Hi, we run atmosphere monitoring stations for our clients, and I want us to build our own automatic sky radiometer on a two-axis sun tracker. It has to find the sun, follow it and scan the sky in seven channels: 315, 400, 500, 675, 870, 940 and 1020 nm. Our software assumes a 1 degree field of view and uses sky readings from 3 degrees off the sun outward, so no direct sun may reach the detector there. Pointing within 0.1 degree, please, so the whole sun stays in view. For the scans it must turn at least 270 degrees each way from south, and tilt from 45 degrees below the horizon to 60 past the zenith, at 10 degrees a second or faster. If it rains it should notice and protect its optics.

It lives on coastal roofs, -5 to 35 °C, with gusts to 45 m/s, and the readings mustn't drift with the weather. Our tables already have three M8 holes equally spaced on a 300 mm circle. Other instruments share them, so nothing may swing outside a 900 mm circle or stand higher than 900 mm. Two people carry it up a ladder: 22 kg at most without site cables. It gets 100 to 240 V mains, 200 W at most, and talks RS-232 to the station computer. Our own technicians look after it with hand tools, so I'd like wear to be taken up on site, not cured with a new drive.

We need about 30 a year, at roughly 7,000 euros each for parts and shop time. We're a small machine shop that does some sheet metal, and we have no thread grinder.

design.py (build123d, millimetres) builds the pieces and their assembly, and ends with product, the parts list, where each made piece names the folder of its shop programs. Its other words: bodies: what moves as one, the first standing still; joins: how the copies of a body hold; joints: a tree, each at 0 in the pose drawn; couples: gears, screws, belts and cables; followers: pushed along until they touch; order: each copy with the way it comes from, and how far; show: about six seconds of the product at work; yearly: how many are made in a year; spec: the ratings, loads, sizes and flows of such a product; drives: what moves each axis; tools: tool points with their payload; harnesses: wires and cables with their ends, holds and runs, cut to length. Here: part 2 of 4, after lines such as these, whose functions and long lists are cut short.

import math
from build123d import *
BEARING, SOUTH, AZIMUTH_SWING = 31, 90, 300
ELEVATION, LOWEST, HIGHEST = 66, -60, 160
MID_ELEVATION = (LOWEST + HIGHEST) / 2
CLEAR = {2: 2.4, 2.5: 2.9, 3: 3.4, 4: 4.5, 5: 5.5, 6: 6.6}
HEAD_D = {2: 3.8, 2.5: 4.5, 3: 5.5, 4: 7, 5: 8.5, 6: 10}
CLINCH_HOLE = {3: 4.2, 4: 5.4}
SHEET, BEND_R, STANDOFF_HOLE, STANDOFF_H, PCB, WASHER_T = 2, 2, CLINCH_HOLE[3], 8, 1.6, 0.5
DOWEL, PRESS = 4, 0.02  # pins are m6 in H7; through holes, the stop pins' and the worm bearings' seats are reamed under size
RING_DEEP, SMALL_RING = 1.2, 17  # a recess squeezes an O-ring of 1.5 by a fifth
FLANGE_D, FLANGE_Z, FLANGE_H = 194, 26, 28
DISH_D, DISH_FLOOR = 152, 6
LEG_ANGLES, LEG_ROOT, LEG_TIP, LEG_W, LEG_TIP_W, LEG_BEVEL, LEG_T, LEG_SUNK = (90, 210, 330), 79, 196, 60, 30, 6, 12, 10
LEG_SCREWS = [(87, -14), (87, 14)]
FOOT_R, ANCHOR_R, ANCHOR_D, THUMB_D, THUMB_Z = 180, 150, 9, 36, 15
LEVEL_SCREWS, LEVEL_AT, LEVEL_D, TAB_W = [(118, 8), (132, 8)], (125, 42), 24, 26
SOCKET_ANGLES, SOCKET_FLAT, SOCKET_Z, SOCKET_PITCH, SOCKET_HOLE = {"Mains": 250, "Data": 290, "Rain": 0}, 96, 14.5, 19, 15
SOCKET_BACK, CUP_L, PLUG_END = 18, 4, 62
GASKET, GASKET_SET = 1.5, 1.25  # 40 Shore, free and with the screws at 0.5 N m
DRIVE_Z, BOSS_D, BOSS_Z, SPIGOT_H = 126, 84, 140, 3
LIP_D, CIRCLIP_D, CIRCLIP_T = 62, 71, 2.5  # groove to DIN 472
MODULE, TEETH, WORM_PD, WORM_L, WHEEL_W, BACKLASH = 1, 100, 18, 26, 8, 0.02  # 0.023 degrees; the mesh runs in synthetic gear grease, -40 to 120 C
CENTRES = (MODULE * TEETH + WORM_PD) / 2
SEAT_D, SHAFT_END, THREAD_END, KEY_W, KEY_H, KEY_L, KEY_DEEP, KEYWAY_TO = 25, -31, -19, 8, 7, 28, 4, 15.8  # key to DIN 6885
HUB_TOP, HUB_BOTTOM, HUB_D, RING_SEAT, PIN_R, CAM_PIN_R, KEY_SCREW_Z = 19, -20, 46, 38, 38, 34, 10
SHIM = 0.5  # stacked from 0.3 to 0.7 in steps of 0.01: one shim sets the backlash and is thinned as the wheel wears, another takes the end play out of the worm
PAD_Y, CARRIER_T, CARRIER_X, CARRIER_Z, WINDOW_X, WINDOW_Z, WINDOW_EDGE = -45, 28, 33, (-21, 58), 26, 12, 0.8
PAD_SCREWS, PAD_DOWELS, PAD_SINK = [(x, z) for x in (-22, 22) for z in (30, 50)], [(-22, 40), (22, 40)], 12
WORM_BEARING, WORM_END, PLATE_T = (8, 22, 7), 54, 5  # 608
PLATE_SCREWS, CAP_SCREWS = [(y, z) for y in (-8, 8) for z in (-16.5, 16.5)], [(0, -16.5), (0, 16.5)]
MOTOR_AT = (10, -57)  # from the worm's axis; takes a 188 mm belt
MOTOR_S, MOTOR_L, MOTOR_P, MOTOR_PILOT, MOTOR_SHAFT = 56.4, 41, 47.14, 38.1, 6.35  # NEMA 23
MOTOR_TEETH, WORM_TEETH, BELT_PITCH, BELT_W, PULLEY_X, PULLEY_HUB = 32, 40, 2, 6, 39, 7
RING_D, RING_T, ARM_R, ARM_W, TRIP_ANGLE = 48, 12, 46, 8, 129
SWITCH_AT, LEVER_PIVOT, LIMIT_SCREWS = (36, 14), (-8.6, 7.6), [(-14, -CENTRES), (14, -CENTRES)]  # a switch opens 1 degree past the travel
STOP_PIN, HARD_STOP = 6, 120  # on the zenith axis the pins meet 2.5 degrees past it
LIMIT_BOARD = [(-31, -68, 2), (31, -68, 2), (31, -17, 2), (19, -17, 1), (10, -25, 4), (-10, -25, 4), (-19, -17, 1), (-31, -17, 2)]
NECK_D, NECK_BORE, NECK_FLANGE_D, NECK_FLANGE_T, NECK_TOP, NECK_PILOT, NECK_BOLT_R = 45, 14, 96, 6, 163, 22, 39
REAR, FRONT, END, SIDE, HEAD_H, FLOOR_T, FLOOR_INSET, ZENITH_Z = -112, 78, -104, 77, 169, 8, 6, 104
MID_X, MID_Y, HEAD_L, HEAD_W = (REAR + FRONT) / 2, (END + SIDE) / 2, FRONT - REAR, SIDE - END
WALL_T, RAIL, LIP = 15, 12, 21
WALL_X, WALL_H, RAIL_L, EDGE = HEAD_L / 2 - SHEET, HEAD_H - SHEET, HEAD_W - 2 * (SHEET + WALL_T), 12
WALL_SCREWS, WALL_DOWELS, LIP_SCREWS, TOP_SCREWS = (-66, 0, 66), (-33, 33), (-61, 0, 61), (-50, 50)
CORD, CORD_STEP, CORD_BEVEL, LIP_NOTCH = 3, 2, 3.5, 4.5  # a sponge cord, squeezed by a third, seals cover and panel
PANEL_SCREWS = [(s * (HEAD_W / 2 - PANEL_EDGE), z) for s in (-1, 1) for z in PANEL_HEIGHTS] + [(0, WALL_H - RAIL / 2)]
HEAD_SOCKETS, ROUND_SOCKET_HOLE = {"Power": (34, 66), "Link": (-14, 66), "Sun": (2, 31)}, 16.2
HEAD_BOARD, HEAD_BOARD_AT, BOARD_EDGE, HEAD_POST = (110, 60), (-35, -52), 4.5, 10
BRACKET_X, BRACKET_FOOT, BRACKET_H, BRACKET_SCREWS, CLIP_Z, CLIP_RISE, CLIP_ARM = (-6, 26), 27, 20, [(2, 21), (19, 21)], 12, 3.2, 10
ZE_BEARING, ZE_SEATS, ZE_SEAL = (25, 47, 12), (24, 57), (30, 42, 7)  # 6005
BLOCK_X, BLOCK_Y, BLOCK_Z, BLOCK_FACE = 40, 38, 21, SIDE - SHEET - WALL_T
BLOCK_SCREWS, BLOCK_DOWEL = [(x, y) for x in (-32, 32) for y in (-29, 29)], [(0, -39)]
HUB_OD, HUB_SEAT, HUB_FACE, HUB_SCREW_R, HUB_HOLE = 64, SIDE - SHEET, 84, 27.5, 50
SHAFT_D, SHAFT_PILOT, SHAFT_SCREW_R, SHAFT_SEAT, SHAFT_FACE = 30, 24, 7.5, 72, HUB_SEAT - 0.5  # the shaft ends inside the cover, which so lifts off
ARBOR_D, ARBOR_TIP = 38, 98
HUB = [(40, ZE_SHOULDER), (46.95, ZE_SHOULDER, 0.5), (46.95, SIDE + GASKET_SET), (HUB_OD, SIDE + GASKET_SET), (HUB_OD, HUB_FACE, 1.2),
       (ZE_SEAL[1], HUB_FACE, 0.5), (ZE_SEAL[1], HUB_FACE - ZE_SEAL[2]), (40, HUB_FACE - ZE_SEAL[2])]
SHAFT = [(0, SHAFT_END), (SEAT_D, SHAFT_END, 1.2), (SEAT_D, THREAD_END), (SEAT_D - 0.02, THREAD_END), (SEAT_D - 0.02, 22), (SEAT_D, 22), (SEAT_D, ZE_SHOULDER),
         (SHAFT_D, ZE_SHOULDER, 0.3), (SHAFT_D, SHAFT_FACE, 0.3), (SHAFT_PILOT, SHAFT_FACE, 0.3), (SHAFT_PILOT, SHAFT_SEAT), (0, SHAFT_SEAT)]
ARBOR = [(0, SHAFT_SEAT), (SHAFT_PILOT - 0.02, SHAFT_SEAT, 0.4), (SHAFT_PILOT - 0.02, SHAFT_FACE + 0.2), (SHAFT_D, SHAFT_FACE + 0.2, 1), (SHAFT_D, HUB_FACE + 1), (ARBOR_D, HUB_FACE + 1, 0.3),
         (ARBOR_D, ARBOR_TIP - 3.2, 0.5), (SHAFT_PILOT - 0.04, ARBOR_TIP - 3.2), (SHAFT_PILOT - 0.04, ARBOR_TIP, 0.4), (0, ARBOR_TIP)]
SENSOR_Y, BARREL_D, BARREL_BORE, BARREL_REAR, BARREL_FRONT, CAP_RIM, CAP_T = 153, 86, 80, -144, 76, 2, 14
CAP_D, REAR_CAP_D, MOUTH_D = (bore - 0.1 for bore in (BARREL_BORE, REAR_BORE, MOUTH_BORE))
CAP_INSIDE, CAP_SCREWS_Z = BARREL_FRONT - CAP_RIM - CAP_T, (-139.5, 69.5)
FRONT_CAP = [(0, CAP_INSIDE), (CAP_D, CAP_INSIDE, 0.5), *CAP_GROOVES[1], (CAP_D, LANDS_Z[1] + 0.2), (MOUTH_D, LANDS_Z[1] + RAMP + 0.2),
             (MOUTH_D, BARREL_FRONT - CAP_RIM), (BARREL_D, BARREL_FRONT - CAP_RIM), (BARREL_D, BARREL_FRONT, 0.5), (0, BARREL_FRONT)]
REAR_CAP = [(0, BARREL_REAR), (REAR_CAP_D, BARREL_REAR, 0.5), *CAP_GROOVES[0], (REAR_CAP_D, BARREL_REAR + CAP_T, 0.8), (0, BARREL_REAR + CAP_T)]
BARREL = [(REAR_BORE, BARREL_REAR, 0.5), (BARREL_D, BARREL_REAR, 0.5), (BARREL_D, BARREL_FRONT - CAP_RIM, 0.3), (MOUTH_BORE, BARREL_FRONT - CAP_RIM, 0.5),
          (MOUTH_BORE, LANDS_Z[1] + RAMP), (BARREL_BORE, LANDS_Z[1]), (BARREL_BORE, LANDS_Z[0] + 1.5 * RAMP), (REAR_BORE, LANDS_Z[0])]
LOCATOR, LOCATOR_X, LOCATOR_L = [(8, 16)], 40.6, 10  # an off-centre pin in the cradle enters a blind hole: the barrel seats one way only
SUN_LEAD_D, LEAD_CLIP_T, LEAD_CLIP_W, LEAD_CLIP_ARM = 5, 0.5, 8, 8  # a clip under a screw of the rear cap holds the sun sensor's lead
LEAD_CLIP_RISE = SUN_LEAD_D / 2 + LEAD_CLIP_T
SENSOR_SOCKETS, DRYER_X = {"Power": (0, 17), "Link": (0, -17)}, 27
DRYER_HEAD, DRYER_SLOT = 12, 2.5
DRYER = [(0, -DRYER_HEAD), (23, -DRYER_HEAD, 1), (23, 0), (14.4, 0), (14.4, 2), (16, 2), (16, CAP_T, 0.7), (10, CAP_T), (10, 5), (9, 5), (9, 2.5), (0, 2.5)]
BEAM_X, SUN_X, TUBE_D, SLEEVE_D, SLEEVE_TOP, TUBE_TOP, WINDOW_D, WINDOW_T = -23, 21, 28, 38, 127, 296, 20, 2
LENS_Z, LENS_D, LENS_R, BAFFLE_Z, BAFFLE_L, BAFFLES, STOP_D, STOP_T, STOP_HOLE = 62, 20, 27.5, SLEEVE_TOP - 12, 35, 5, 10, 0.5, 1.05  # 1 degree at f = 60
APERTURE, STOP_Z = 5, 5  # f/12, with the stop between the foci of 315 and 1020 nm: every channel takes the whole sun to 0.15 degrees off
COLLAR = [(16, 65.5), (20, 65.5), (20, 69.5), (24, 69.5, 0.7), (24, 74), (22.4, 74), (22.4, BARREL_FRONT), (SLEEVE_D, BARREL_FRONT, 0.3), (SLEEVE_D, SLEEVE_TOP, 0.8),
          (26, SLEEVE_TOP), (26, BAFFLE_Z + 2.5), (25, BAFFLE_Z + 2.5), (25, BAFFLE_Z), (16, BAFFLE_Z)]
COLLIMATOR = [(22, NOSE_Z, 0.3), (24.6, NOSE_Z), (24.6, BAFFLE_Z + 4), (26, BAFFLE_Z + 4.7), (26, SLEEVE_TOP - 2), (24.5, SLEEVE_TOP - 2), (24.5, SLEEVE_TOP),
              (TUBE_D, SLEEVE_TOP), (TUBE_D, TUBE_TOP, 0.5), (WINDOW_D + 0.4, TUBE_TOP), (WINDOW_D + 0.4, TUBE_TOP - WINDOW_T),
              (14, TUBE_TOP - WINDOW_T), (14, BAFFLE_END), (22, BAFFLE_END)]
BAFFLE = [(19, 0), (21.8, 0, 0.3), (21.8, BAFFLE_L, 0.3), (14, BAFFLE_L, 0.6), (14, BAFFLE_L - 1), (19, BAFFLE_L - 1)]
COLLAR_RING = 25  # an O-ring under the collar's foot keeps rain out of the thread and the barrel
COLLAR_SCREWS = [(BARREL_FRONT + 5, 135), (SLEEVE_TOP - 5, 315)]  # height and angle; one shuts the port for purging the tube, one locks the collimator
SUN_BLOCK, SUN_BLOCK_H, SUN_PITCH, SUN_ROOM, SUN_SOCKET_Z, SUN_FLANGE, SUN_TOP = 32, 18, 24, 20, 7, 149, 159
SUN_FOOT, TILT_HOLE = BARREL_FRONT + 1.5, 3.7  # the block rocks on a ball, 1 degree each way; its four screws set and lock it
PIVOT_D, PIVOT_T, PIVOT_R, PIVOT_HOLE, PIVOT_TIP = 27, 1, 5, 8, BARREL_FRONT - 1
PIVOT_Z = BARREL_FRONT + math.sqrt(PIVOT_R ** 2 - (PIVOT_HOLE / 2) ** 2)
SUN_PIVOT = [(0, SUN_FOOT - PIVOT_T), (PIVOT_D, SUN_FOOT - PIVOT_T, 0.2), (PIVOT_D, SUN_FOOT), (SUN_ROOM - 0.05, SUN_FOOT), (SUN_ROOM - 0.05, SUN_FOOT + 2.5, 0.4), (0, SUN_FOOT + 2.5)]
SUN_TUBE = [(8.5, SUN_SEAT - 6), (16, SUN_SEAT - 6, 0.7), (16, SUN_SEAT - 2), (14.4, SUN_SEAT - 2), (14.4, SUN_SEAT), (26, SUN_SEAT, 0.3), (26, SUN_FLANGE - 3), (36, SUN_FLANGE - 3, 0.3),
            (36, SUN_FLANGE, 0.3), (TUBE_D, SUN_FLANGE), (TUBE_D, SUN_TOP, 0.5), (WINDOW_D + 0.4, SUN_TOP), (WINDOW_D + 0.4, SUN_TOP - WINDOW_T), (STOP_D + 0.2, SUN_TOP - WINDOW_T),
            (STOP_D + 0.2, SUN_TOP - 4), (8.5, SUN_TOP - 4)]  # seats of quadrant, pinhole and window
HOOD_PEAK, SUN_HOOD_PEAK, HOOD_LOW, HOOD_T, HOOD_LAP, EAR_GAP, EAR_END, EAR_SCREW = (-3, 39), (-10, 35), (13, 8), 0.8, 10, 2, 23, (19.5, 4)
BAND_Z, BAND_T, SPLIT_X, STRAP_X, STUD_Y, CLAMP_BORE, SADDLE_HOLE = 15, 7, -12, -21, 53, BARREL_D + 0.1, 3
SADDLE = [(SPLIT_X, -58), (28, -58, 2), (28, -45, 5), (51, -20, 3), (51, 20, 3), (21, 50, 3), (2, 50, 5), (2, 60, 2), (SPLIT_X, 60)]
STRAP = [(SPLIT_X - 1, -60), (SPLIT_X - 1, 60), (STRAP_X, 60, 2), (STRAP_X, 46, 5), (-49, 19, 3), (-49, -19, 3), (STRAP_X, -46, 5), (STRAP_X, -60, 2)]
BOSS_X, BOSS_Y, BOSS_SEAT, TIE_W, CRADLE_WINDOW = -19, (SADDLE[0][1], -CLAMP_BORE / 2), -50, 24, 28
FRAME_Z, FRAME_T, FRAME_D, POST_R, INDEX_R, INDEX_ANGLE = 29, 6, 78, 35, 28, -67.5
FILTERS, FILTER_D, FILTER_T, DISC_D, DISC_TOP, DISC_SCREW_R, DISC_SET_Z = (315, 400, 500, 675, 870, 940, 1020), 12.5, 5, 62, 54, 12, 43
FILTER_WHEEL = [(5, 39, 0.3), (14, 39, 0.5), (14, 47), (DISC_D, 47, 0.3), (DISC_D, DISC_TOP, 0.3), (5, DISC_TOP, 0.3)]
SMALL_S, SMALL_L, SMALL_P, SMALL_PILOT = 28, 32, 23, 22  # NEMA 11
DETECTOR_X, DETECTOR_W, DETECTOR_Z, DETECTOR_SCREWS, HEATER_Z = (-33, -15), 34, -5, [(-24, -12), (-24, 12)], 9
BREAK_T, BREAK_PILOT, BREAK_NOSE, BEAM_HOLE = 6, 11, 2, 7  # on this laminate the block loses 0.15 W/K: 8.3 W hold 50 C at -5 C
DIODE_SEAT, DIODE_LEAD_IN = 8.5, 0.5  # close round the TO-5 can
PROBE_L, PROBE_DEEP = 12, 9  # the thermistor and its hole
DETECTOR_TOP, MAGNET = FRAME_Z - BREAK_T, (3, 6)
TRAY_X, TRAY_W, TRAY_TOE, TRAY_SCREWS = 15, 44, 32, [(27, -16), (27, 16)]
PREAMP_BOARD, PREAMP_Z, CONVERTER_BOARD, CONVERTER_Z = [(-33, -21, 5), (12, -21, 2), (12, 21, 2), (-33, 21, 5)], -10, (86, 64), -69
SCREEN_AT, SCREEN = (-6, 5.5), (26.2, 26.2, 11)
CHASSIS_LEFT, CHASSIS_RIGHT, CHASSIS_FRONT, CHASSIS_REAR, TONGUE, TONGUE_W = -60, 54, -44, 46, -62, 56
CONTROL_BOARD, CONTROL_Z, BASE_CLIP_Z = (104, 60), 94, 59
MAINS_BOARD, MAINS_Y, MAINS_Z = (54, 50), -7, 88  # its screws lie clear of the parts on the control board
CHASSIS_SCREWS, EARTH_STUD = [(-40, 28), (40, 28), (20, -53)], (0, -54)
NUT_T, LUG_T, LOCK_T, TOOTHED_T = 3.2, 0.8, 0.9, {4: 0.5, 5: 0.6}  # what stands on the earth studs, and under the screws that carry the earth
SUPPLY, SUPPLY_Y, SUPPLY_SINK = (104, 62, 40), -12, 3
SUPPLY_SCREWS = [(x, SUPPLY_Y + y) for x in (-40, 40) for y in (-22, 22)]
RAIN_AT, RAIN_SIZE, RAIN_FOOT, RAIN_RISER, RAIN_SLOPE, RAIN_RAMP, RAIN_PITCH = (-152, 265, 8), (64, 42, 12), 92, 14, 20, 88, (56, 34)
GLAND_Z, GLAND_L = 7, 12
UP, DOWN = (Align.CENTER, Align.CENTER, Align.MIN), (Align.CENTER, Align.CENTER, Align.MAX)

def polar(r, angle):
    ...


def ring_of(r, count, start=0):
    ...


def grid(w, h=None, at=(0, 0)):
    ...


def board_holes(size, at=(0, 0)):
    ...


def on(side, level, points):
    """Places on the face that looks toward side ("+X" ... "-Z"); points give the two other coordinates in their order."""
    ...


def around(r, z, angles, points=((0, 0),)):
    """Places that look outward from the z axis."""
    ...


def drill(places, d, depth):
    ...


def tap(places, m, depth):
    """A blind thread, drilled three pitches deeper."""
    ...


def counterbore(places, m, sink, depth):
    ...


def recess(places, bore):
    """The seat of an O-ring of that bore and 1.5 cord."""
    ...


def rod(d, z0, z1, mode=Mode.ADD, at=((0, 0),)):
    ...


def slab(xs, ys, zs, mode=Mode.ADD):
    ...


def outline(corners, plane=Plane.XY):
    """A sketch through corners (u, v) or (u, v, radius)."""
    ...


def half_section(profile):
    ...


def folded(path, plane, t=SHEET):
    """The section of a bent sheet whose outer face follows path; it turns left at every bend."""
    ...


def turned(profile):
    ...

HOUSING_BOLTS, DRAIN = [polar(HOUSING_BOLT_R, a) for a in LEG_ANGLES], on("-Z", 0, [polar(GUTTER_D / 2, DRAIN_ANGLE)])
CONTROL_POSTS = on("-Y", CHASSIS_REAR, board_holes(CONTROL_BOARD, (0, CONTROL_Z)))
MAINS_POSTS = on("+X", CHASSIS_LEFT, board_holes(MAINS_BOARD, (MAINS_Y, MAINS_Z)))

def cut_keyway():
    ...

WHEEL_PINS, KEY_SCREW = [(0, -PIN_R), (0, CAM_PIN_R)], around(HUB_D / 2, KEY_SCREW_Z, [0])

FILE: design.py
def head_panel(sockets):
    """Its outer face lies on x = 0 and its lip points to +x."""
    w, bend = HEAD_W / 2, BEND_R + SHEET
    with BuildPart() as panel:
        extrude(outline([(-w, bend + 1), (w, bend + 1), (w, HEAD_H, bend), (-w, HEAD_H, bend)], Plane.YZ), SHEET)
        extrude(folded([(0, 10), (0, 0), (LIP, 0)], Plane.XZ), w - SHEET - 0.5, both=True)
        drill(on("-X", 0, PANEL_SCREWS), CLEAR[3], SHEET)
        drill(on("-Z", 0, [(EDGE, y) for y in LIP_SCREWS]), CLINCH_HOLE[4], SHEET)
        if sockets:
            drill(on("-X", 0, [(y - MID_Y, z) for y, z in sockets]), ROUND_SOCKET_HOLE, SHEET)
    return panel.part


def make_front_panel():
    return head_panel([])


def make_rear_panel():
    return head_panel(HEAD_SOCKETS.values())


def make_wire_bracket():
    with BuildPart() as bracket:
        extrude(folded([(CLIP_RISE, BRACKET_H), (CLIP_RISE, 0), (BRACKET_FOOT, 0)], Plane.YZ.offset(BRACKET_X[0])), BRACKET_X[1] - BRACKET_X[0])
        drill(on("+Z", SHEET, BRACKET_SCREWS), CLEAR[3], SHEET)
        drill(on("-Y", CLIP_RISE, [(CLIP_ARM, CLIP_Z)]), CLINCH_HOLE[3], SHEET)
    return bracket.part


HARD_PINS, HUB_SCREWS = [polar(PIN_R, s * HARD_STOP - 90) for s in (-1, 1)], ring_of(HUB_SCREW_R, 4, 45)


def make_zenith_block():
    bore = ZE_BEARING[1]
    with BuildPart() as block:
        extrude(outline([(-BLOCK_X, PAD_Y, 2), (BLOCK_X, PAD_Y, 2), (BLOCK_X, BLOCK_Y, 6), (-BLOCK_X, BLOCK_Y, 6)], Plane.XY.offset(BLOCK_Z)), BLOCK_FACE - BLOCK_Z)
        rod(HUB_OD - 0.05, BLOCK_FACE, HUB_SEAT)
        revolve(half_section([(0, BLOCK_Z), (bore - 5, BLOCK_Z), (bore - 5, ZE_SEATS[0]), (bore, ZE_SEATS[0]), (bore, HUB_SEAT - 0.5), (bore + 1, HUB_SEAT), (0, HUB_SEAT)]), Axis.Z, mode=Mode.SUBTRACT)
        tap(on("+Z", BLOCK_FACE, BLOCK_SCREWS), 5, 10)
        drill(on("+Z", BLOCK_FACE, BLOCK_DOWEL) + on("-Y", PAD_Y, PAD_DOWELS), DOWEL, 7)
        drill(on("-Z", BLOCK_Z, HARD_PINS), STOP_PIN - PRESS, 10)
        tap(on("+Z", HUB_SEAT, HUB_SCREWS), 3, 8)
        tap(on("-Y", PAD_Y, PAD_SCREWS), 5, 10.5)
    return block.part


def make_zenith_hub():
    with BuildPart() as hub:
        revolve(half_section(HUB), Axis.Z)
        drill(on("+Z", HUB_FACE, HUB_SCREWS), CLEAR[3], HUB_FACE - HUB_SEAT)
    return hub.part


def make_hub_gasket():
    with BuildPart() as gasket:
        rod(HUB_OD, 0, GASKET)
        drill(on("+Z", GASKET, [(0, 0)]), ZE_BEARING[1] + 0.5, GASKET)
        drill(on("+Z", GASKET, HUB_SCREWS), CLEAR[3], GASKET)
    return gasket.part


SHAFT_SCREWS, SHAFT_DOWEL = ring_of(SHAFT_SCREW_R, 4, 135 - MID_ELEVATION), [polar(SHAFT_SCREW_R + 1, 90 - MID_ELEVATION)]


def make_zenith_shaft():
    with BuildPart() as shaft:
        revolve(half_section(SHAFT), Axis.Z)
        cut_keyway()
        tap(on("+Z", SHAFT_SEAT, SHAFT_SCREWS), 5, 10.5)
        drill(on("+Z", SHAFT_SEAT, SHAFT_DOWEL), DOWEL + 0.02, 6)
    return shaft.part


def make_arbor():
    """Piloted and dowelled between shaft and cradle, whose four screws pass through it."""
    with BuildPart() as arbor:
        revolve(half_section(ARBOR), Axis.Z)
        drill(on("+Z", ARBOR_TIP, SHAFT_SCREWS), CLEAR[5], ARBOR_TIP - SHAFT_SEAT)
        drill(on("+Z", ARBOR_TIP, SHAFT_DOWEL), DOWEL - PRESS, ARBOR_TIP - SHAFT_SEAT)
    return arbor.part


# ======================================================================== cradle
STUD_HOLES, BOSS_SCREWS = [(s * STUD_Y, BAND_T / 2) for s in (-1, 1)], ring_of(SHAFT_SCREW_R, 4, 45)
STUDS = on("-X", SPLIT_X, grid(2 * STUD_Y, 2 * BAND_Z + BAND_T))
LOCATOR_SEAT = on("+X", SADDLE[3][0], LOCATOR)
SADDLE_HOLES = [p for s in (-1, 1) for p in around(SADDLE[3][0], s * (BAND_Z + BAND_T / 2), [45])]


def make_cradle():
    """Two saddles, in one piece with the boss on the arbor and the tie between them."""
    seat, top = ARBOR_TIP - SENSOR_Y, BAND_Z + BAND_T
    with BuildPart() as cradle:
        extrude(outline(SADDLE), top, both=True)
        slab((BOSS_X, SPLIT_X), BOSS_Y, (-BAND_Z, BAND_Z))
        rod(CLAMP_BORE, -top, top, Mode.SUBTRACT)
        slab((SPLIT_X, 0), (-CLAMP_BORE / 2, CLAMP_BORE / 2), (-top, top), Mode.SUBTRACT)
        slab((SPLIT_X, BARREL_D), (TIE_W / 2, BARREL_D), (-BAND_Z, BAND_Z), Mode.SUBTRACT)
        with BuildSketch(Plane.YZ):
            with Locations((-(TIE_W + CRADLE_WINDOW) / 2, 0)):
                RectangleRounded(CRADLE_WINDOW, 2 * BAND_Z, 4.5)
        extrude(amount=BARREL_D, mode=Mode.SUBTRACT)
        drill(on("-Y", BOSS_Y[0], [(0, 0)]), SHAFT_PILOT, seat - BOSS_Y[0])
        drill(on("-Y", seat, [(0, SHAFT_SCREW_R + 1)]), DOWEL + 0.02, 4)
        counterbore(on("+Y", BOSS_SEAT + 10, BOSS_SCREWS), 5, 10, BOSS_SEAT + 10 - seat)
        tap(STUDS, 4, 9.5)
        drill(SADDLE_HOLES, SADDLE_HOLE, 10)
        drill(LOCATOR_SEAT, DOWEL - PRESS, LOCATOR_L)
    return cradle.part


def make_strap():
    with BuildPart() as strap:
        extrude(outline(STRAP), BAND_T)
        rod(CLAMP_BORE, 0, BAND_T, Mode.SUBTRACT)
        drill(on("-X", STRAP_X, STUD_HOLES), CLEAR[4], SPLIT_X - STRAP_X)
    return strap.part


# ======================================================================== sensor
POSTS, SUN_SCREWS, INDEX_AT = ring_of(POST_R, 3), grid(SUN_PITCH, at=(SUN_X, 0)), [polar(INDEX_R, INDEX_ANGLE)]
FILTER_PLACES, DISC_SCREWS = ring_of(-BEAM_X, 8, 180)[:len(FILTERS)], ring_of(DISC_SCREW_R, 4, 22.5)  # the eighth place is blind, for the dark reading


def cap_screws(d, *ends):
    return [p for end in ends for p in around(d / 2, CAP_SCREWS_Z[end], (45, 135, 225, 315))]


def make_barrel():
    with BuildPart() as barrel:
        revolve(half_section(BARREL), Axis.Z)
        drill(cap_screws(BARREL_D, 0, 1), CLEAR[3], 5)
        drill(on("+X", BARREL_D / 2, LOCATOR), DOWEL + 0.1, BARREL_D / 2 - LOCATOR_X)
    return barrel.part


def make_front_cap():
    beam = on("+Z", BARREL_FRONT, [(BEAM_X, 0)])
    with BuildPart() as cap:
        revolve(half_section(FRONT_CAP), Axis.Z)
        tap(beam, 24, 8)
        recess(beam, COLLAR_RING)
        drill(beam, LENS_D + 0.1, BARREL_FRONT - LENS_Z)
        drill(beam, APERTURE, BARREL_FRONT - CAP_INSIDE)
        drill(on("+Z", BARREL_FRONT, [(SUN_X, 0)]), PIVOT_HOLE, 2.5)
        tap(on("+Z", BARREL_FRONT, SUN_SCREWS), 3, 8)
        tap(on("-Z", CAP_INSIDE, POSTS), 3, 7)
        tap(cap_screws(MOUTH_D, 1), 3, 7)
    return cap.part


def make_rear_cap():
    with BuildPart() as cap:
        revolve(half_section(REAR_CAP), Axis.Z)
        drill(on("-Z", BARREL_REAR, SENSOR_SOCKETS.values()), ROUND_SOCKET_HOLE, CAP_T)
        drill(on("-Z", BARREL_REAR, [(DRYER_X, 0)]), 16, CAP_T)
        recess(on("-Z", BARREL_REAR, [(DRYER_X, 0)]), SMALL_RING)
        tap(on("+Z", BARREL_REAR + CAP_T, TRAY_SCREWS), 3, 7)
        tap(cap_screws(REAR_CAP_D, 0), 3, 7)
    return cap.part


COLLAR_PORTS, PORT_DEEP = [around(SLEEVE_D / 2, z, [angle])[0] for z, angle in COLLAR_SCREWS], 10


def make_collar():
    with BuildPart() as collar:
        revolve(half_section(COLLAR), Axis.Z)
        tap(COLLAR_PORTS, 3, PORT_DEEP)
    return collar.part


def make_collimator():
    return turned(COLLIMATOR)


def make_baffle():
    return turned(BAFFLE)


def make_sun_tube():
    return turned(SUN_TUBE)


def make_desiccant_holder():
    with BuildPart() as holder:
        revolve(half_section(DRYER), Axis.Z)
        with Locations((0, 0, -DRYER_HEAD)):  # slot for a coin
            Box(30, DRYER_SLOT, DRYER_SLOT, align=UP, mode=Mode.SUBTRACT)
    return holder.part


def visor(peak):
    """A rolled visor, long on the upper side, with two ears for its clamp screw."""
    r, gap = TUBE_D / 2, EAR_GAP / 2
    with BuildPart() as mandrel:
        extrude(outline([peak, HOOD_LOW, (-TUBE_D, HOOD_LOW[1]), (-TUBE_D, peak[1])], Plane.XZ), TUBE_D, both=True)
        rod(TUBE_D, 0, peak[1], Mode.INTERSECT)
    with BuildPart() as hood:
        with BuildSketch() as band:
            Circle(r + HOOD_T)
            Rectangle(EAR_END, EAR_GAP + 2 * HOOD_T, align=(Align.MIN, Align.CENTER))
            Circle(r, mode=Mode.SUBTRACT)
            Rectangle(EAR_END, EAR_GAP, align=(Align.MIN, Align.CENTER), mode=Mode.SUBTRACT)
            for y, radius in ((gap + HOOD_T, HOOD_T), (gap, 2 * HOOD_T)):
                fillet([v for v in band.vertices() if abs(abs(v.Y) - y) < 0.01 and 0 < v.X < EAR_END - 1], radius)
        extrude(amount=HOOD_LOW[1])
        thicken(mandrel.faces().filter_by(GeomType.CYLINDER), HOOD_T)
        drill(on("+Y", 3, [EAR_SCREW]), CLEAR[2.5], 6)
    return hood.part


def make_hood():
    return visor(HOOD_PEAK)


def make_sun_hood():
    return visor(SUN_HOOD_PEAK)


def make_sun_block():
    with BuildPart() as block:
        with BuildSketch():
            RectangleRounded(SUN_BLOCK, SUN_BLOCK, 2)
        extrude(amount=SUN_BLOCK_H)
        drill(on("-Z", 0, [(0, 0)]), SUN_ROOM, SUN_BLOCK_H - 6)  # room for the detector's leads
        drill(on("+Z", SUN_BLOCK_H, [(0, 0)]), 16, 6)
        recess(on("+Z", SUN_BLOCK_H, [(0, 0)]), SMALL_RING)
        recess(on("-Z", 0, [(0, 0)]), SUN_ROOM + 1)
        drill(on("+Z", SUN_BLOCK_H, grid(SUN_PITCH)), TILT_HOLE, SUN_BLOCK_H)
        drill(on("+X", SUN_BLOCK / 2, [(0, SUN_SOCKET_Z)]), 8, 8)
    return block.part


def make_sun_pivot():
    """Shuts the sun block from below; its ball lies in the rim of a hole in the front cap"""
    with BuildPart() as pivot:
        with Locations((0, 0, PIVOT_Z)):
            Sphere(PIVOT_R)
        rod(PIVOT_D, PIVOT_TIP, SUN_FOOT, Mode.INTERSECT)
        revolve(half_section(SUN_PIVOT), Axis.Z)
    return pivot.part


def make_optical_frame():
    with BuildPart() as frame:
        rod(FRAME_D, 0, FRAME_T)
        drill(on("+Z", FRAME_T, [(0, 0)]), SMALL_PILOT + 0.1, FRAME_T)
        drill(on("+Z", FRAME_T, grid(SMALL_P)), CLEAR[2.5], FRAME_T)
        drill(on("+Z", FRAME_T, POSTS + DETECTOR_SCREWS), CLEAR[3], FRAME_T)
        drill(on("+Z", FRAME_T, TRAY_SCREWS), 3, FRAME_T)
        drill(on("+Z", FRAME_T, [(BEAM_X, 0)]), BREAK_PILOT, FRAME_T)
        drill(on("+Z", FRAME_T, INDEX_AT), 5.1, FRAME_T)
    return frame.part


def make_filter_wheel():
    with BuildPart() as wheel:
        revolve(half_section(FILTER_WHEEL), Axis.Z)
        drill(on("+Z", DISC_TOP, FILTER_PLACES), FILTER_D + 0.2, FILTER_T)
        drill(on("+Z", DISC_TOP, FILTER_PLACES), 10, 7)
        drill(on("+Z", DISC_TOP, DISC_SCREWS), 2.5, 7)
        drill(on("+Z", DISC_TOP, INDEX_AT), MAGNET[0] + 0.1, MAGNET[1])  # the index magnet, one pulse a turn
        drill(around(7, DISC_SET_Z, [90]), 3, 6)
    return wheel.part


def make_filter_retainer():
    with BuildPart() as retainer:
        rod(DISC_D - 1, 0, 1)
        drill(on("+Z", 1, FILTER_PLACES), 10, 1)
        drill(on("+Z", 1, DISC_SCREWS), CLEAR[2.5], 1)
    return retainer.part


def make_thermal_break():
    """Keeps the heat in the detector block, and centres it on the optical frame"""
    with BuildPart() as spacer:
        slab(DETECTOR_X, (-DETECTOR_W / 2, DETECTOR_W / 2), (DETECTOR_TOP, FRAME_Z))
        rod(BREAK_PILOT - 0.05, DETECTOR_TOP - BREAK_NOSE, FRAME_Z + BREAK_NOSE, at=[(BEAM_X, 0)])
        drill(on("+Z", FRAME_Z + BREAK_NOSE, [(BEAM_X, 0)]), BEAM_HOLE, BREAK_T + 2 * BREAK_NOSE)
        drill(on("+Z", FRAME_Z, DETECTOR_SCREWS), CLEAR[3], BREAK_T)
    return spacer.part


def make_detector_block():
    with BuildPart() as block:
        slab(DETECTOR_X, (-DETECTOR_W / 2, DETECTOR_W / 2), (DETECTOR_Z, DETECTOR_TOP))
        with Locations(*on("-Z", DETECTOR_Z, [(BEAM_X, 0)])):
            CounterSinkHole(DIODE_SEAT / 2, DIODE_SEAT / 2 + DIODE_LEAD_IN, counter_sink_angle=90)
        drill(on("+Z", DETECTOR_TOP, [(BEAM_X, 0)]), STOP_D + 0.2, DETECTOR_TOP - STOP_Z + STOP_T)
        drill(on("+Z", DETECTOR_TOP, [(BEAM_X, 0)]), BREAK_PILOT, BREAK_NOSE + 0.5)
        tap(on("+Z", DETECTOR_TOP, DETECTOR_SCREWS), 3, 9)
        tap(on("-Z", DETECTOR_Z, DETECTOR_SCREWS), 3, 7)
        drill(on("-Y", -DETECTOR_W / 2, [(BEAM_X, HEATER_Z)]), 3.1, PROBE_DEEP)  # thermistor
    return block.part


def make_stop_disc():
    with BuildPart() as disc:  # field stop, and pinhole of the sun sensor
        rod(STOP_D, 0, STOP_T)
        drill(on("+Z", STOP_T, [(0, 0)]), STOP_HOLE, STOP_T)
    return disc.part


TRAY_REAR, TRAY_NOTCH = BARREL_REAR + CAP_T, 20
CONVERTER_POSTS = on("-X", TRAY_X + SHEET, board_holes(CONVERTER_BOARD[::-1], (0, CONVERTER_Z)))


def make_tray():
    """Ties the rear cap to the optical frame and carries the converter board"""
    with BuildPart() as tray:
        extrude(folded([(TRAY_TOE, FRAME_Z), (TRAY_X, FRAME_Z), (TRAY_X, TRAY_REAR), (TRAY_TOE, TRAY_REAR)], Plane.XZ), TRAY_W / 2, both=True)
        with BuildSketch(Plane.YZ.offset(TRAY_X)):
            with Locations((0, CONVERTER_Z)):
                RectangleRounded(CONVERTER_BOARD[1] + 4, CONVERTER_BOARD[0] + 4, 3)
        extrude(amount=SHEET)
        slab((TRAY_X, TRAY_TOE), (-TRAY_NOTCH / 2, TRAY_NOTCH / 2), (TRAY_REAR, TRAY_REAR + 8), Mode.SUBTRACT)  # passes the desiccant holder
        drill(on("+Z", FRAME_Z, TRAY_SCREWS) + on("-Z", TRAY_REAR, TRAY_SCREWS), CLEAR[3], SHEET)
        drill([p * Pos(0, 0, SHEET) for p in CONVERTER_POSTS], STANDOFF_HOLE, SHEET)
    return tray.part


# ======================================================================== circuit boards
def board_outline(size):
    return [(i * size[0] / 2, j * size[1] / 2, 2) for i, j in ((-1, -1), (1, -1), (1, 1), (-1, 1))]


def bare_board(corners, holes):
    with BuildPart() as board:
        extrude(outline(corners), PCB)
        drill(on("+Z", PCB, holes), 3.2, PCB)
    return board.part


def make_mains_board():
    return bare_board(board_outline(MAINS_BOARD), board_holes(MAINS_BOARD))


def make_control_board():
    return bare_board(board_outline(CONTROL_BOARD), board_holes(CONTROL_BOARD))


def make_head_board():
    return bare_board(board_outline(HEAD_BOARD), board_holes(HEAD_BOARD))


def make_converter_board():
    return bare_board(board_outline(CONVERTER_BOARD), board_holes(CONVERTER_BOARD))


def make_preamp_board():
    return bare_board(PREAMP_BOARD, DETECTOR_SCREWS)


def make_limit_board():
    return bare_board(LIMIT_BOARD, LIMIT_SCREWS)


# ======================================================================== bought parts
def hexagon(flats, z0, z1, mode=Mode.ADD):
    extrude(outline(ring_of(flats / math.sqrt(3), 6), Plane.XY.offset(z0)), z1 - z0, mode=mode)


def make_screw(kind, m, length):
    d, h = {"Cap": (HEAD_D[m], m), "Pan": ({2.5: 5, 3: 5.6, 4: 8}.get(m), 0.8 * m), "Button": (1.9 * m, 0.55 * m)}[kind]
    crown = {"Cap": 0.1, "Pan": 0.6, "Button": 0.85}[kind] * h
    with BuildPart() as screw:
        revolve(outline([(0, -length), (0.38 * m, -length), (m / 2, 0.12 * m - length), (m / 2, 0), (d / 2, 0), (d / 2, h, crown), (0, h)], Plane.XZ), Axis.Z)
        if kind == "Pan":
            with Locations(Pos(0, 0, h), Pos(0, 0, h) * Rot(0, 0, 90)):
                Box(0.85 * m, 0.2 * m, h, mode=Mode.SUBTRACT)
        else:
            hexagon((0.8 if kind == "Cap" else 0.65) * m, 0.45 * h, h, Mode.SUBTRACT)
    return screw.part


def make_set_screw(m, length):
    with BuildPart() as screw:
        revolve(half_section([(0, -length), (m, -length, 0.12 * m), (m, 0), (0, 0)]), Axis.Z)
        hexagon(m / 2, -m / 2, 0, Mode.SUBTRACT)
    return screw.part


def make_nut(m, flats, h):
    with BuildPart() as nut:
        hexagon(flats, 0, h)
        rod(m, 0, h, Mode.SUBTRACT)
    return nut.part


def make_flange_nut(m, flats, d, h):
    with BuildPart() as nut:
        rod(d, 0, 1.5)
        hexagon(flats, 0, h)
        rod(m, 0, h, Mode.SUBTRACT)
    return nut.part


def make_wing_nut():
    wing = [(2.6, 1.9), (3.7, 1.9), (7.6, 4.8), (10, 9.2, 1), (6.8, 10.4, 1), (2.6, 5.2)]
    with BuildPart() as nut:
        revolve(half_section([(4, 0), (8, 0), (6.4, 5.2), (4, 5.2)]), Axis.Z)
        for s in (-1, 1):
            extrude(outline([(s * c[0], *c[1:]) for c in wing], Plane.XZ), 0.8, both=True)
    return nut.part


def make_pin(d, z0, z1):
    return turned([(0, z0), (d, z0, 0.3), (d, z1, 0.3), (0, z1)])


def make_sleeve(bore, d, h):
    return turned([(bore, 0), (d, 0), (d, h), (bore, h)])


def make_clinch_nut(m, d, h):
    return turned([(m, -0.9), (CLINCH_HOLE[m], -0.9), (CLINCH_HOLE[m], 0), (d, 0), (d, h), (m, h)])


def make_weld_stud():
    return turned([(0, 0), (5.5, 0), (5.5, 1, 0.25), (3.5, 1), (3.5, 2), (4, 2), (4, 12, 0.4), (0, 12)])


def make_drain_plug():
    with BuildPart() as plug:  # its gauze is left off
        hexagon(11, 0, 3)
        rod(8, -4, 0)
        rod(5, -4, 3, Mode.SUBTRACT)
    return plug.part


def make_panel_cord():
    y, top = HEAD_W / 2 - SHEET - CORD_STEP / 2, WALL_H - CORD_STEP / 2
    with BuildPart() as cord:
        with BuildLine(Plane.YZ):
            FilletPolyline((-y, LIP_NOTCH), (-y, top), (y, top), (y, LIP_NOTCH), radius=BEND_R)
        with BuildSketch(Plane((0, -y, LIP_NOTCH))):
            Circle(CORD / 2)
        sweep()
    return cord.part


def post_thread(length):
    return min(length - 1, 8)


def make_post(length):
    with BuildPart() as post:
        hexagon(5.5, 0, length)
        rod(3, -6, 0)
        rod(3, length - post_thread(length), length, Mode.SUBTRACT)
    return post.part


def make_o_ring(bore, cord):
    with BuildPart() as ring:
        Torus((bore + cord) / 2, cord / 2)
    return ring.part


def make_bearing_ring(size, outer):
    bore, d, w = size
    split = bore + 0.32 * (d - bore)
    return turned([(split + 0.4, 0), (d, 0, 0.3), (d, w, 0.3), (split + 0.4, w)] if outer else [(bore, 0, 0.5), (split, 0), (split, w), (bore, w, 0.5)])


def make_lip_seal(size):
    bore, d, w = size
    return turned([(d - 3, 0), (d, 0, 0.5), (d, w, 0.3), (bore + 1, w), (bore, 2), (bore + 1.5, 1), (bore + 4, 1), (bore + 4, w - 2), (d - 3, w - 2)])


def make_circlip():
    with BuildPart() as clip:
        rod(CIRCLIP_D, 0, CIRCLIP_T)
        rod(LIP_D, 0, CIRCLIP_T, Mode.SUBTRACT)
        rod(7, 0, CIRCLIP_T, at=[polar(31, s * 22) for s in (-1, 1)])
        slab((0, CIRCLIP_D), (-9, 9), (0, CIRCLIP_T), Mode.SUBTRACT)
        rod(3, 0, CIRCLIP_T, Mode.SUBTRACT, [polar(31, s * 22) for s in (-1, 1)])
    return clip.part

def make_slotted_nut():
    with BuildPart() as nut:
        revolve(half_section([(SEAT_D, 0), (38, 0, 1), (38, 7, 0.5), (SEAT_D, 7)]), Axis.Z)
        with PolarLocations(19, 4):
            Box(4, 5, 14, mode=Mode.SUBTRACT)
    return nut.part


def make_key():
    with BuildPart() as key:
        with BuildSketch():
            SlotOverall(KEY_L, KEY_W, rotation=90)
        extrude(amount=KEY_H)
    return key.part


def make_axis_motor():
    with BuildPart() as motor:
        Box(MOTOR_S, MOTOR_S, MOTOR_L, align=DOWN)
        chamfer(motor.edges().filter_by(Axis.Z), 4)
        with Locations(*on("+Z", -5, grid(MOTOR_S))):  # room for the screw heads
            Box(19, 19, MOTOR_L, align=DOWN, mode=Mode.SUBTRACT)
        rod(MOTOR_PILOT, 0, 1.6)
        drill(on("+Z", 0, grid(MOTOR_P)), 5.1, 5)
        rod(MOTOR_SHAFT + 0.1, 3 - MOTOR_L, 1.6, Mode.SUBTRACT)
    return motor.part


def make_wheel_motor():
    with BuildPart() as motor:
        Box(SMALL_S, SMALL_S, SMALL_L, align=DOWN)
        chamfer(motor.edges().filter_by(Axis.Z), 1.5)
        rod(SMALL_PILOT, 0, 2)
        drill(on("+Z", 0, grid(SMALL_P)), 2.5, 4.5)
        rod(5.1, 3 - SMALL_L, 2, Mode.SUBTRACT)
    return motor.part


def make_motor_shaft(d, inside, length):
    with BuildPart() as shaft:
        revolve(half_section([(0, 3.2 - inside), (d, 3.2 - inside), (d, length, 0.4), (0, length)]), Axis.Z)
        slab((d / 2 - 0.5, d), (-d, d), (length - 15, length), Mode.SUBTRACT)
    return shaft.part


def pulley_r(teeth):
    return teeth * BELT_PITCH / (2 * math.pi) - 0.254  # GT2


def make_pulley(teeth, bore):
    r = pulley_r(teeth)
    with BuildPart() as pulley:
        rod(2 * r, PULLEY_HUB + 1, PULLEY_HUB + 8)
        rod(1.2, PULLEY_HUB + 1, PULLEY_HUB + 8, Mode.SUBTRACT, ring_of(r - 0.15, teeth))
        rod(18, 0, PULLEY_HUB)
        for z in (PULLEY_HUB, PULLEY_HUB + 8):
            rod(round(2 * r + 3), z, z + 1)
        rod(bore, 0, PULLEY_HUB + 9, Mode.SUBTRACT)
        drill(around(9, PULLEY_HUB / 2, (0, 90)), 4, 9)
    return pulley.part


def make_belt():
    """Round the worm's pulley at the origin and the motor's; its teeth are left off"""
    with BuildPart() as belt:
        for grow, mode in ((0.63, Mode.ADD), (0, Mode.SUBTRACT)):
            big, small = pulley_r(WORM_TEETH) + grow, pulley_r(MOTOR_TEETH) + grow
            line, lean = math.degrees(math.atan2(MOTOR_AT[1], MOTOR_AT[0])), math.degrees(math.acos((big - small) / math.hypot(*MOTOR_AT)))
            a = [Vector(*polar(big, line + t)) for t in (lean, 180, -lean)]
            b = [Vector(*MOTOR_AT) + Vector(*polar(small, line + t)) for t in (-lean, 0, lean)]
            with BuildSketch():
                with BuildLine():
                    ThreePointArc(*a)
                    Line(a[2], b[0])
                    ThreePointArc(*b)
                    Line(b[2], a[0])
                make_face()
            extrude(amount=BELT_W, dir=(0, 0, 1), mode=mode)
    return belt.part


def make_limit_switch():
    with BuildPart() as switch:  # its angled pins are left off
        slab((-9.9, 9.9), (-2.9, 7.3), (-3.2, 3.2))
        for z in (-3.2, 1.9):  # cheeks for the lever's pivot
            rod(1.8, z, z + 1.3, at=[LEVER_PIVOT])
        rod(0.66, -3.2, 3.2, Mode.SUBTRACT, [LEVER_PIVOT])
        rod(2.35, -3.2, 3.2, Mode.SUBTRACT, [(-4.75, 0), (4.75, 0)])
    return switch.part


def make_switch_lever():
    with BuildPart() as lever:
        rod(0.6, -3, 3, at=[LEVER_PIVOT])
        with Locations(Pos(*LEVER_PIVOT) * Rot(0, 0, 12.5)):
            Box(16, 0.3, 3.6, align=(Align.MIN, Align.CENTER, Align.CENTER))
    return lever.part


def make_home_sensor():
    with BuildPart() as sensor:
        Box(6, 13, 12, align=UP)
        slab((-3, 3), (-2.6, 2.6), (5, 12), Mode.SUBTRACT)
    return sensor.part


def solder_cups(pins):
    rod(1.6, -SOCKET_BACK - CUP_L, -SOCKET_BACK, at=ring_of(3.5, pins))


def make_flange_socket(pins):
    with BuildPart() as socket:
        with BuildSketch():
            RectangleRounded(25, 25, 2.5)
        extrude(amount=2.5)
        rod(20, 2.5, 15)
        rod(SOCKET_HOLE - 0.3, -SOCKET_BACK, 0)
        solder_cups(pins)
        drill(on("+Z", 2.5, grid(SOCKET_PITCH)), CLEAR[2.5], 2.5)
    return socket.part


def make_round_socket(pins):
    with BuildPart() as socket:
        revolve(half_section([(0, -SOCKET_BACK), (16, -SOCKET_BACK, 0.5), (16, 0), (30, 0), (30, 4, 1), (20, 4), (20, 15), (0, 15)]), Axis.Z)
        solder_cups(pins)
    return socket.part


def make_plug():
    with BuildPart() as plug:
        revolve(half_section([(0, 15), (20, 15), (20, 6), (26, 6, 1), (26, 22, 1.5), (22, 22), (22, 34), (17, 44), (17, 48), (22, 48, 1), (22, 58, 1.5), (13, 58), (11, PLUG_END), (0, PLUG_END)]), Axis.Z)
        rod(3, 8, 22, Mode.SUBTRACT, ring_of(13.7, 12))  # flutes of the coupling ring
        rod(4, 48, 58, Mode.SUBTRACT, ring_of(12, 6))  # and of the gland nut
    return plug.part


def make_small_socket():
    with BuildPart() as socket:
        rod(8, -6, 10)
        hexagon(10, 0, 3)
    return socket.part


def make_small_plug():
    return turned([(0, 10), (8, 10), (8, 4), (11, 4, 0.5), (11, 13, 0.5), (8, 13), (6, 24), (0, 24)])


def make_supply():
    l, w, h = SUPPLY
    with BuildPart() as supply:
        Box(l, w, 14, align=UP)
        Box(l - 28, w, h, align=UP)
        with Locations((7 - l / 2, 0, 14), (l / 2 - 7, 0, 14)):  # its two headers
            Box(9, 12, 8, align=UP)
        with Locations((0, 0, h)):
            with GridLocations(8, 0, 8, 1):
                Box(3, w - 16, 2, mode=Mode.SUBTRACT)
        drill(on("-Z", 0, [(x, y - SUPPLY_Y) for x, y in SUPPLY_SCREWS]), 3, 5)
    return supply.part


def make_cable_clip():
    with BuildPart() as clip:
        with BuildSketch(Plane.XZ):
            Rectangle(CLIP_ARM + 5, 2.4, align=Align.MIN)
            with Locations((0, CLIP_RISE)):
                Circle(CLIP_RISE)
                Circle(2, mode=Mode.SUBTRACT)
        extrude(amount=5, both=True)
        drill(on("+Z", 2.4, [(CLIP_ARM, 0)]), CLEAR[3], 2.4)
    return clip.part


def make_lead_clip():
    with BuildPart() as clip:
        with BuildSketch(Plane.XZ):
            Rectangle(LEAD_CLIP_ARM + LEAD_CLIP_W / 2, 2 * LEAD_CLIP_T, align=Align.MIN)
            with Locations((0, LEAD_CLIP_RISE)):
                Circle(LEAD_CLIP_RISE)
                Circle(SUN_LEAD_D / 2, mode=Mode.SUBTRACT)
        extrude(amount=LEAD_CLIP_W / 2, both=True)
        fillet(clip.edges().filter_by(Axis.Z).group_by(Axis.X)[-1], 3)
        drill(on("+Z", 2 * LEAD_CLIP_T, [(LEAD_CLIP_ARM, 0)]), CLEAR[3], 2 * LEAD_CLIP_T)
    return clip.part


def make_bubble_level():
    return turned([(0, 0), (LEVEL_D, 0), (LEVEL_D, 12, 0.6), (18, 12), (18, 11), (0, 11.6)])


def make_rain_sensor():
    l, w, h = RAIN_SIZE
    with BuildPart() as sensor:
        with BuildSketch():
            RectangleRounded(l, w, 4)
        extrude(amount=h)
        slab((8 - l / 2, l / 2 - 8), (6 - w / 2, w / 2 - 6), (h - 1, h), Mode.SUBTRACT)
        drill(on("+Z", h, grid(*RAIN_PITCH)), CLEAR[3], h)
    return sensor.part


def make_rain_gland():
    return turned([(0, 0), (8, 0), (8, 3, 0.5), (6.5, 3), (5.5, GLAND_L, 0.3), (0, GLAND_L)])


def make_block(l, w, h):
    with BuildPart() as block:
        Box(l, w, h, align=UP)
    return block.part


def make_screening_can():
    with BuildPart() as can:
        Box(*SCREEN, align=UP)
        offset(amount=-0.2, openings=can.faces().sort_by(Axis.Z)[0])
    return can.part


def make_lens():
    r = LENS_D / 2
    with BuildPart() as lens:
        with Locations((0, 0, 2 - math.sqrt(LENS_R ** 2 - r ** 2))):
            Sphere(LENS_R)
        Cylinder(r, 5, align=UP, mode=Mode.INTERSECT)
    return lens.part


def make_can(height):
    return turned([(0, 0), (9.2, 0), (9.2, 0.5), (8.3, 0.5), (8.3, height, 0.3), (0, height)])  # TO-5


def make_desiccant():
    return turned([(0, -7), (10, -7, 0.6), (10, 0), (14, 0), (14, 40, 0.5), (0, 40)])


def make_index_sensor():
    return turned([(0, -2), (7, -2), (7, 0), (5, 0), (5, 16.5, 0.3), (0, 16.5)])


# ======================================================================== where everything goes, in the order of assembly
FLANGE = Pos(0, 0, FLANGE_Z)
DISH = FLANGE * Pos(0, 0, DISH_FLOOR)
HOUSING = FLANGE * Pos(0, 0, FLANGE_H)
AZ_DRIVE, AZ_TURN, ZE_TURN = HOUSING * Pos(0, 0, DRIVE_Z), BEARING - SOUTH, MID_ELEVATION - ELEVATION
HEAD = AZ_DRIVE * Pos(0, 0, NECK_TOP + FLOOR_T) * Rot(0, 0, BEARING)
ZE_DRIVE = HEAD * Plane((0, 0, ZENITH_Z), x_dir=(0, 0, 1), z_dir=(0, 1, 0)).location
AZ_WHEEL, ZE_WHEEL = AZ_DRIVE * Rot(0, 0, AZ_TURN), ZE_DRIVE * Rot(0, 0, ZE_TURN)
SENSOR = HEAD * Pos(0, SENSOR_Y, ZENITH_Z) * Rot(0, 90 - ELEVATION, 0)
RAIN = Pos(*RAIN_AT)
FLIP = Rot(180, 0, 0)
SWITCH_SEATS = [Rot(0, 0, 90 + s * TRIP_ANGLE) * Pos(SWITCH_AT[0], s * SWITCH_AT[1], 3.2) * Rot(90 + 90 * s, 0, 0) for s in (-1, 1)]

PLACES, BODIES, JOINS, JOINTS, COUPLES, SCREWS, ORDER = {}, {"base": []}, [], [], [], {}, []
FOLLOWERS = [{"joint": "stop ring", "between": ["Stop ring-1", "Wheel pin-1"], "pushed": True}]
benches = [ORDER]


def lift(z):
    return Pos(0, 0, z)


def point(frame, x=0, y=0, z=0):
    return [round(v, 3) for v in (frame * Pos(x, y, z)).position]


def way(frame, x=0, y=0, z=0):
    return [round(v, 6) for v in (frame * Pos(x, y, z)).position - frame.position]


def copy(piece, body, place):
    PLACES.setdefault(piece, []).append(place)
    BODIES.setdefault(body, []).append(f"{piece}-{len(PLACES[piece])}")
    return BODIES[body][-1]


def step(names, come, travel):
    benches[-1].append({"put": names, "from": come, "travel": travel})


def put(piece, body, places, come=1, travel=30, join=None):
    """Fits copies, each from its own +z (come = 1) or -z side (-1), or from the way or along the moves given; join is (other copy, how)."""
    names, last = [], None
    for place in places if isinstance(places, list) else [places]:
        names.append(copy(piece, body, place))
        side = way(place, z=come) if come in (1, -1) else come
        if isinstance(side, str):
            benches[-1].append({"put": names[-1:], "in_place": side})
        elif isinstance(side[0], list):
            benches[-1].append({"put": names[-1:], "path": side})
        elif side == last:
            benches[-1][-1]["put"].append(names[-1])
        else:
            step(names[-1:], side, travel)
        last = side
        if join:
            JOINS.append([names[-1], *join])
    return names if isinstance(places, list) else names[0]


def screws(kind, m, length, body, frame, places, come=1):
    SCREWS[f"{kind} screw M{m}x{length}"] = {"Cap": "ISO4762", "Pan": "ISO7045", "Button": "ISO7380", "Set": "ISO4026"}[kind] + f" M{m}x{length}"
    return put(f"{kind} screw M{m}x{length}", body, [frame * p for p in places], come, length + 2)


def bearing(size, place, outer, inner, come=1, travel=30, seats=(None, None)):
    """outer and inner are the bodies of its rings. A ring is pressed into or onto its seat (N7, k5), or without one slides to take the preload (H7, h6). All are sealed (2RS)."""
    rings = [copy(f"Bearing {size} outer", outer, place), copy(f"Bearing {size} inner", inner, place)]
    JOINS.extend([ring, seat, "press"] for ring, seat in zip(rings, seats) if seat)
    step(rings, way(place, z=come), travel)


def sealed_screws(kind, frame, places):
    put("Sealing washer", "head", [frame * p for p in places], travel=5)
    screws(kind, 3, 8, "head", frame, [p * lift(WASHER_T) for p in places])


def earthing_screws(kind, m, length, frame, places):
    put(f"Toothed washer M{m}", "base", [frame * p for p in places], travel=5)
    screws(kind, m, length, "base", frame, [p * lift(TOOTHED_T[m]) for p in places])


def clamp_lug(seat):
    """Lock washer and nut over the ring of an earth wire."""
    put("Lock washer", "base", seat * lift(LUG_T), travel=18)
    put("Nut M4", "base", seat * lift(LUG_T + LOCK_T), travel=18)


def begin(group):
    benches.append([])
    benches[-2].append({"group": group, "steps": benches[-1]})


def mount(group, *moves):
    """Ends a sub-assembly and fits it; the moves lead from its place outward."""
    benches.pop()
    benches[-1].append({"put": ["@" + group], "path": list(moves)})


def hinge(name, on_body, moves, frame, **more):
    JOINTS.append({"name": name, "type": "hinge", "on": on_body, "moves": moves, "at": point(frame), "axis": way(frame, z=1), **more})


def worm_axis(drive):
    return drive * on("+X", 0, [(-CENTRES, 0)])[0]


def fit_wheel(frame, body, shaft, come):
    put("Key", body, frame * on("+X", SEAT_D / 2 - KEY_DEEP, [(0, 0)])[0], travel=10, join=(shaft, "press"))
    begin(body + " wheel")
    wheel = put("Worm wheel", body, frame)
    put("Wheel pin", body, frame * Pos(*WHEEL_PINS[0], -13), join=(wheel, "press"))
    if body == "sensor":
        put("Wheel pin", body, frame * Pos(*WHEEL_PINS[1], -19), -1, join=(wheel, "press"))
    screws("Set", 5, 8, body, frame, around(SEAT_D / 2 - KEY_DEEP + KEY_H + 8, KEY_SCREW_Z, [0]))  # started here, tightened after the nut
    mount(body + " wheel", *come)


def lock_wheel(frame, body, come):
    """At 20 N m the nut clamps wheel, inner rings and sleeve solid against the shaft's shoulder; the sleeve is faced to leave 200 N of preload on the balls.
    The nut and all set screws go in with thread-locking fluid."""
    put("Nut washer", body, frame * lift(HUB_BOTTOM) * FLIP, come)
    put("Slotted nut", body, frame * lift(HUB_BOTTOM - 2) * FLIP, come)


def fit_worm_unit(axis, n, drive, body, turn, *moves):
    """Carrier, worm, belt, motor and limit board; turn is the wheel's angle from the middle of its travel."""
    line, worm_body, rotor = worm_axis(drive), axis + " worm", axis + " rotor"
    spun, motor = line * Rot(0, 0, -TEETH * turn), line * Pos(*MOTOR_AT, CARRIER_X)
    put("Mesh shim", body, drive * on("-Y", PAD_Y, [(0, 0)])[0], travel=70)
    begin(axis + " drive")
    carrier = put("Worm carrier", body, drive)
    worm = put("Worm", worm_body, spun, travel=80)
    for z, side in ((WINDOW_X, 1), (SHIM - CARRIER_X, -1)):
        bearing(608, line * lift(z), body, worm_body, side, seats=(carrier, worm))
    put("Bearing shim", body, line * lift(-CARRIER_X), -1)
    put("Bearing cap", body, line * lift(-CARRIER_X - PLATE_T), -1)
    screws("Cap", 3, 12, body, line, on("-Z", -CARRIER_X - PLATE_T, CAP_SCREWS))
    put("Motor plate", body, line * lift(CARRIER_X))
    screws("Cap", 3, 12, body, line, on("+Z", CARRIER_X + PLATE_T, PLATE_SCREWS))
    begin(axis + " switches")
    deck = drive * lift(CARRIER_Z[0])
    board = put("Limit board", body, deck * Rot(0, 180, 0))
    put("Home sensor", body, deck * Pos(0, -PIN_R), join=(board, "solder"))
    for letter, place in zip("ab", SWITCH_SEATS):
        seat, lever = deck * place, f"{axis} limit {letter}"
        unit = [copy("Limit switch", body, seat), copy("Switch lever", lever, seat)]
        hinge(lever, body, lever, seat * Pos(*LEVER_PIVOT) * FLIP, range=[0, 10.5])
        FOLLOWERS.append({"joint": lever, "between": [unit[1], "Stop ring-1" if axis == "azimuth" else "Stop cam-1"], "toward": -1})
        step(unit, way(deck, z=1), 20)
        JOINS.append([unit[0], board, "solder"])
    mount(axis + " switches", way(drive, z=-30))
    screws("Pan", 3, 8, body, deck, on("-Z", -PCB, LIMIT_SCREWS))
    step([copy("Axis motor", body, motor), copy("Axis motor shaft", rotor, motor)], way(motor, z=-1), 40)
    screws("Cap", 4, 10, body, motor, on("-Z", -5, grid(MOTOR_P)))
    begin(axis + " belt")
    pulleys = [put("Worm pulley", worm_body, spun * lift(PULLEY_X)), put("Motor pulley", rotor, motor * lift(PULLEY_X - CARRIER_X))]
    belt = put("Belt", body, line * lift(PULLEY_X + PULLEY_HUB + 1.5), "wound")  # an endless belt, laid over the loose pulleys
    for turning, hub, d in ((worm_body, spun * lift(PULLEY_X), WORM_BEARING[0]), (rotor, motor * lift(PULLEY_X - CARRIER_X), MOTOR_SHAFT)):
        screws("Set", 4, 5, turning, hub, around(d / 2 - 0.5 + 5, PULLEY_HUB / 2, [0]) + around(d / 2 + 5, PULLEY_HUB / 2, [90]))  # the first bears on the flat
    mount(axis + " belt", way(line, z=30))
    mount(axis + " drive", *[way(drive, *m) for m in moves])
    screws("Cap", 5, 25, body, drive, on("-Y", PAD_Y - CARRIER_T + PAD_SINK, PAD_SCREWS))
    hinge(worm_body, body, worm_body, line)
    hinge(rotor, body, rotor, motor)
    COUPLES.append({"follows": worm_body, "drive": axis, "ratio": -TEETH if axis == "azimuth" else TEETH, "between": [worm, f"Worm wheel-{n}"]})
    COUPLES.append({"follows": rotor, "drive": worm_body, "between": pulleys[::-1], "belt": belt})


def fit_round_socket(name, body, place, wall):
    put(f"{name} socket", body, place)
    put("Socket nut", body, place * lift(-wall) * FLIP, travel=25)


def fit_hood(name, tube, place):
    put(name, "sensor", place, join=(tube, "clamp"))
    screws("Pan", 2.5, 6, "sensor", place, on("-Y", -EAR_GAP / 2 - HOOD_T, [EAR_SCREW]))
    put("Nut M2.5", "sensor", place * on("+Y", EAR_GAP / 2 + HOOD_T, [EAR_SCREW])[0], travel=4)


hinge("azimuth", "base", "head", AZ_DRIVE, range=[-AZIMUTH_SWING - AZ_TURN, AZIMUTH_SWING - AZ_TURN])
hinge("zenith", "head", "sensor", ZE_DRIVE * FLIP, range=[LOWEST - ELEVATION, HIGHEST - ELEVATION])
hinge("filter", "sensor", "filter wheel", SENSOR * lift(FRAME_Z))
hinge("stop ring", "base", "stop ring", AZ_DRIVE * lift(HUB_BOTTOM))

# 1. Base flange with legs, sockets and the electrics
put("Base flange", "base", FLANGE)
put("Drain plug", "base", FLANGE * DRAIN[0], travel=8)
LEGS = [Rot(0, 0, a) * lift(FLANGE_Z + LEG_SUNK - LEG_T) for a in LEG_ANGLES]
put("Leg", "base", LEGS, -1)
screws("Cap", 6, 20, "base", Location(), [leg * p for leg in LEGS for p in on("-Z", 0, LEG_SCREWS)])
put("Levelling screw", "base", [Rot(0, 0, a) * Pos(FOOT_R, 0, 0) for a in LEG_ANGLES], -1)
put("Level tab", "base", LEGS[0] * lift(-SHEET), -1)
screws("Pan", 3, 8, "base", LEGS[0], on("-Z", -SHEET, LEVEL_SCREWS))
put("Bubble level", "base", LEGS[0] * Pos(*LEVEL_AT), join=("Level tab-1", "glue"))
BASE_PORTS = {name: FLANGE * around(SOCKET_FLAT, SOCKET_Z, [a])[0] for name, a in SOCKET_ANGLES.items()}
for name, port in BASE_PORTS.items():
    put(f"{name} socket", "base", port)
    screws("Cap", 2.5, 8, "base", port, on("+Z", 2.5, grid(SOCKET_PITCH)))
begin("chassis")
put("Chassis", "base", DISH)
put("Standoff", "base", [DISH * p for p in CONTROL_POSTS + MAINS_POSTS], -1, 10, ("Chassis-1", "press"))
EARTH = DISH * Pos(*EARTH_STUD)
put("Earth stud", "base", EARTH, -1, 20, ("Chassis-1", "press"))
put("Nut M4", "base", EARTH * lift(SHEET), travel=18)
SUPPLY_SEAT = DISH * Pos(0, SUPPLY_Y, SHEET)
put("Power supply", "base", SUPPLY_SEAT, travel=130)
screws("Pan", 3, 6, "base", DISH, on("-Z", 0, SUPPLY_SCREWS))
BASE_CLIP = DISH * on("-Y", CHASSIS_REAR - SHEET - 40, [(0, BASE_CLIP_Z)])[0]
put("Clinch nut M3", "base", BASE_CLIP * Pos(CLIP_ARM, 0, -40 - SHEET) * FLIP, travel=5, join=("Chassis-1", "press"))
put("Post 40", "base", BASE_CLIP * Pos(CLIP_ARM, 0, -40), travel=10)
put("Cable clip", "base", BASE_CLIP, travel=10)
screws("Pan", 3, 8, "base", BASE_CLIP, [Pos(CLIP_ARM, 0, 2.4)])
mount("chassis", [0, 0, 40])
earthing_screws("Cap", 4, 8, DISH, on("+Z", SHEET, CHASSIS_SCREWS))
MAINS_SEAT = DISH * on("+X", CHASSIS_LEFT + STANDOFF_H, [(MAINS_Y, MAINS_Z)])[0]
CONTROL_SEAT = DISH * on("-Y", CHASSIS_REAR - STANDOFF_H, [(0, CONTROL_Z)])[0]
for name, seat, posts in (("Control board", CONTROL_SEAT, CONTROL_POSTS), ("Mains board", MAINS_SEAT, MAINS_POSTS)):
    put(name, "base", seat, [way(seat, z=2), [0, 0, 70]])
    screws("Pan", 3, 6, "base", DISH, [p * lift(STANDOFF_H + PCB) for p in posts])
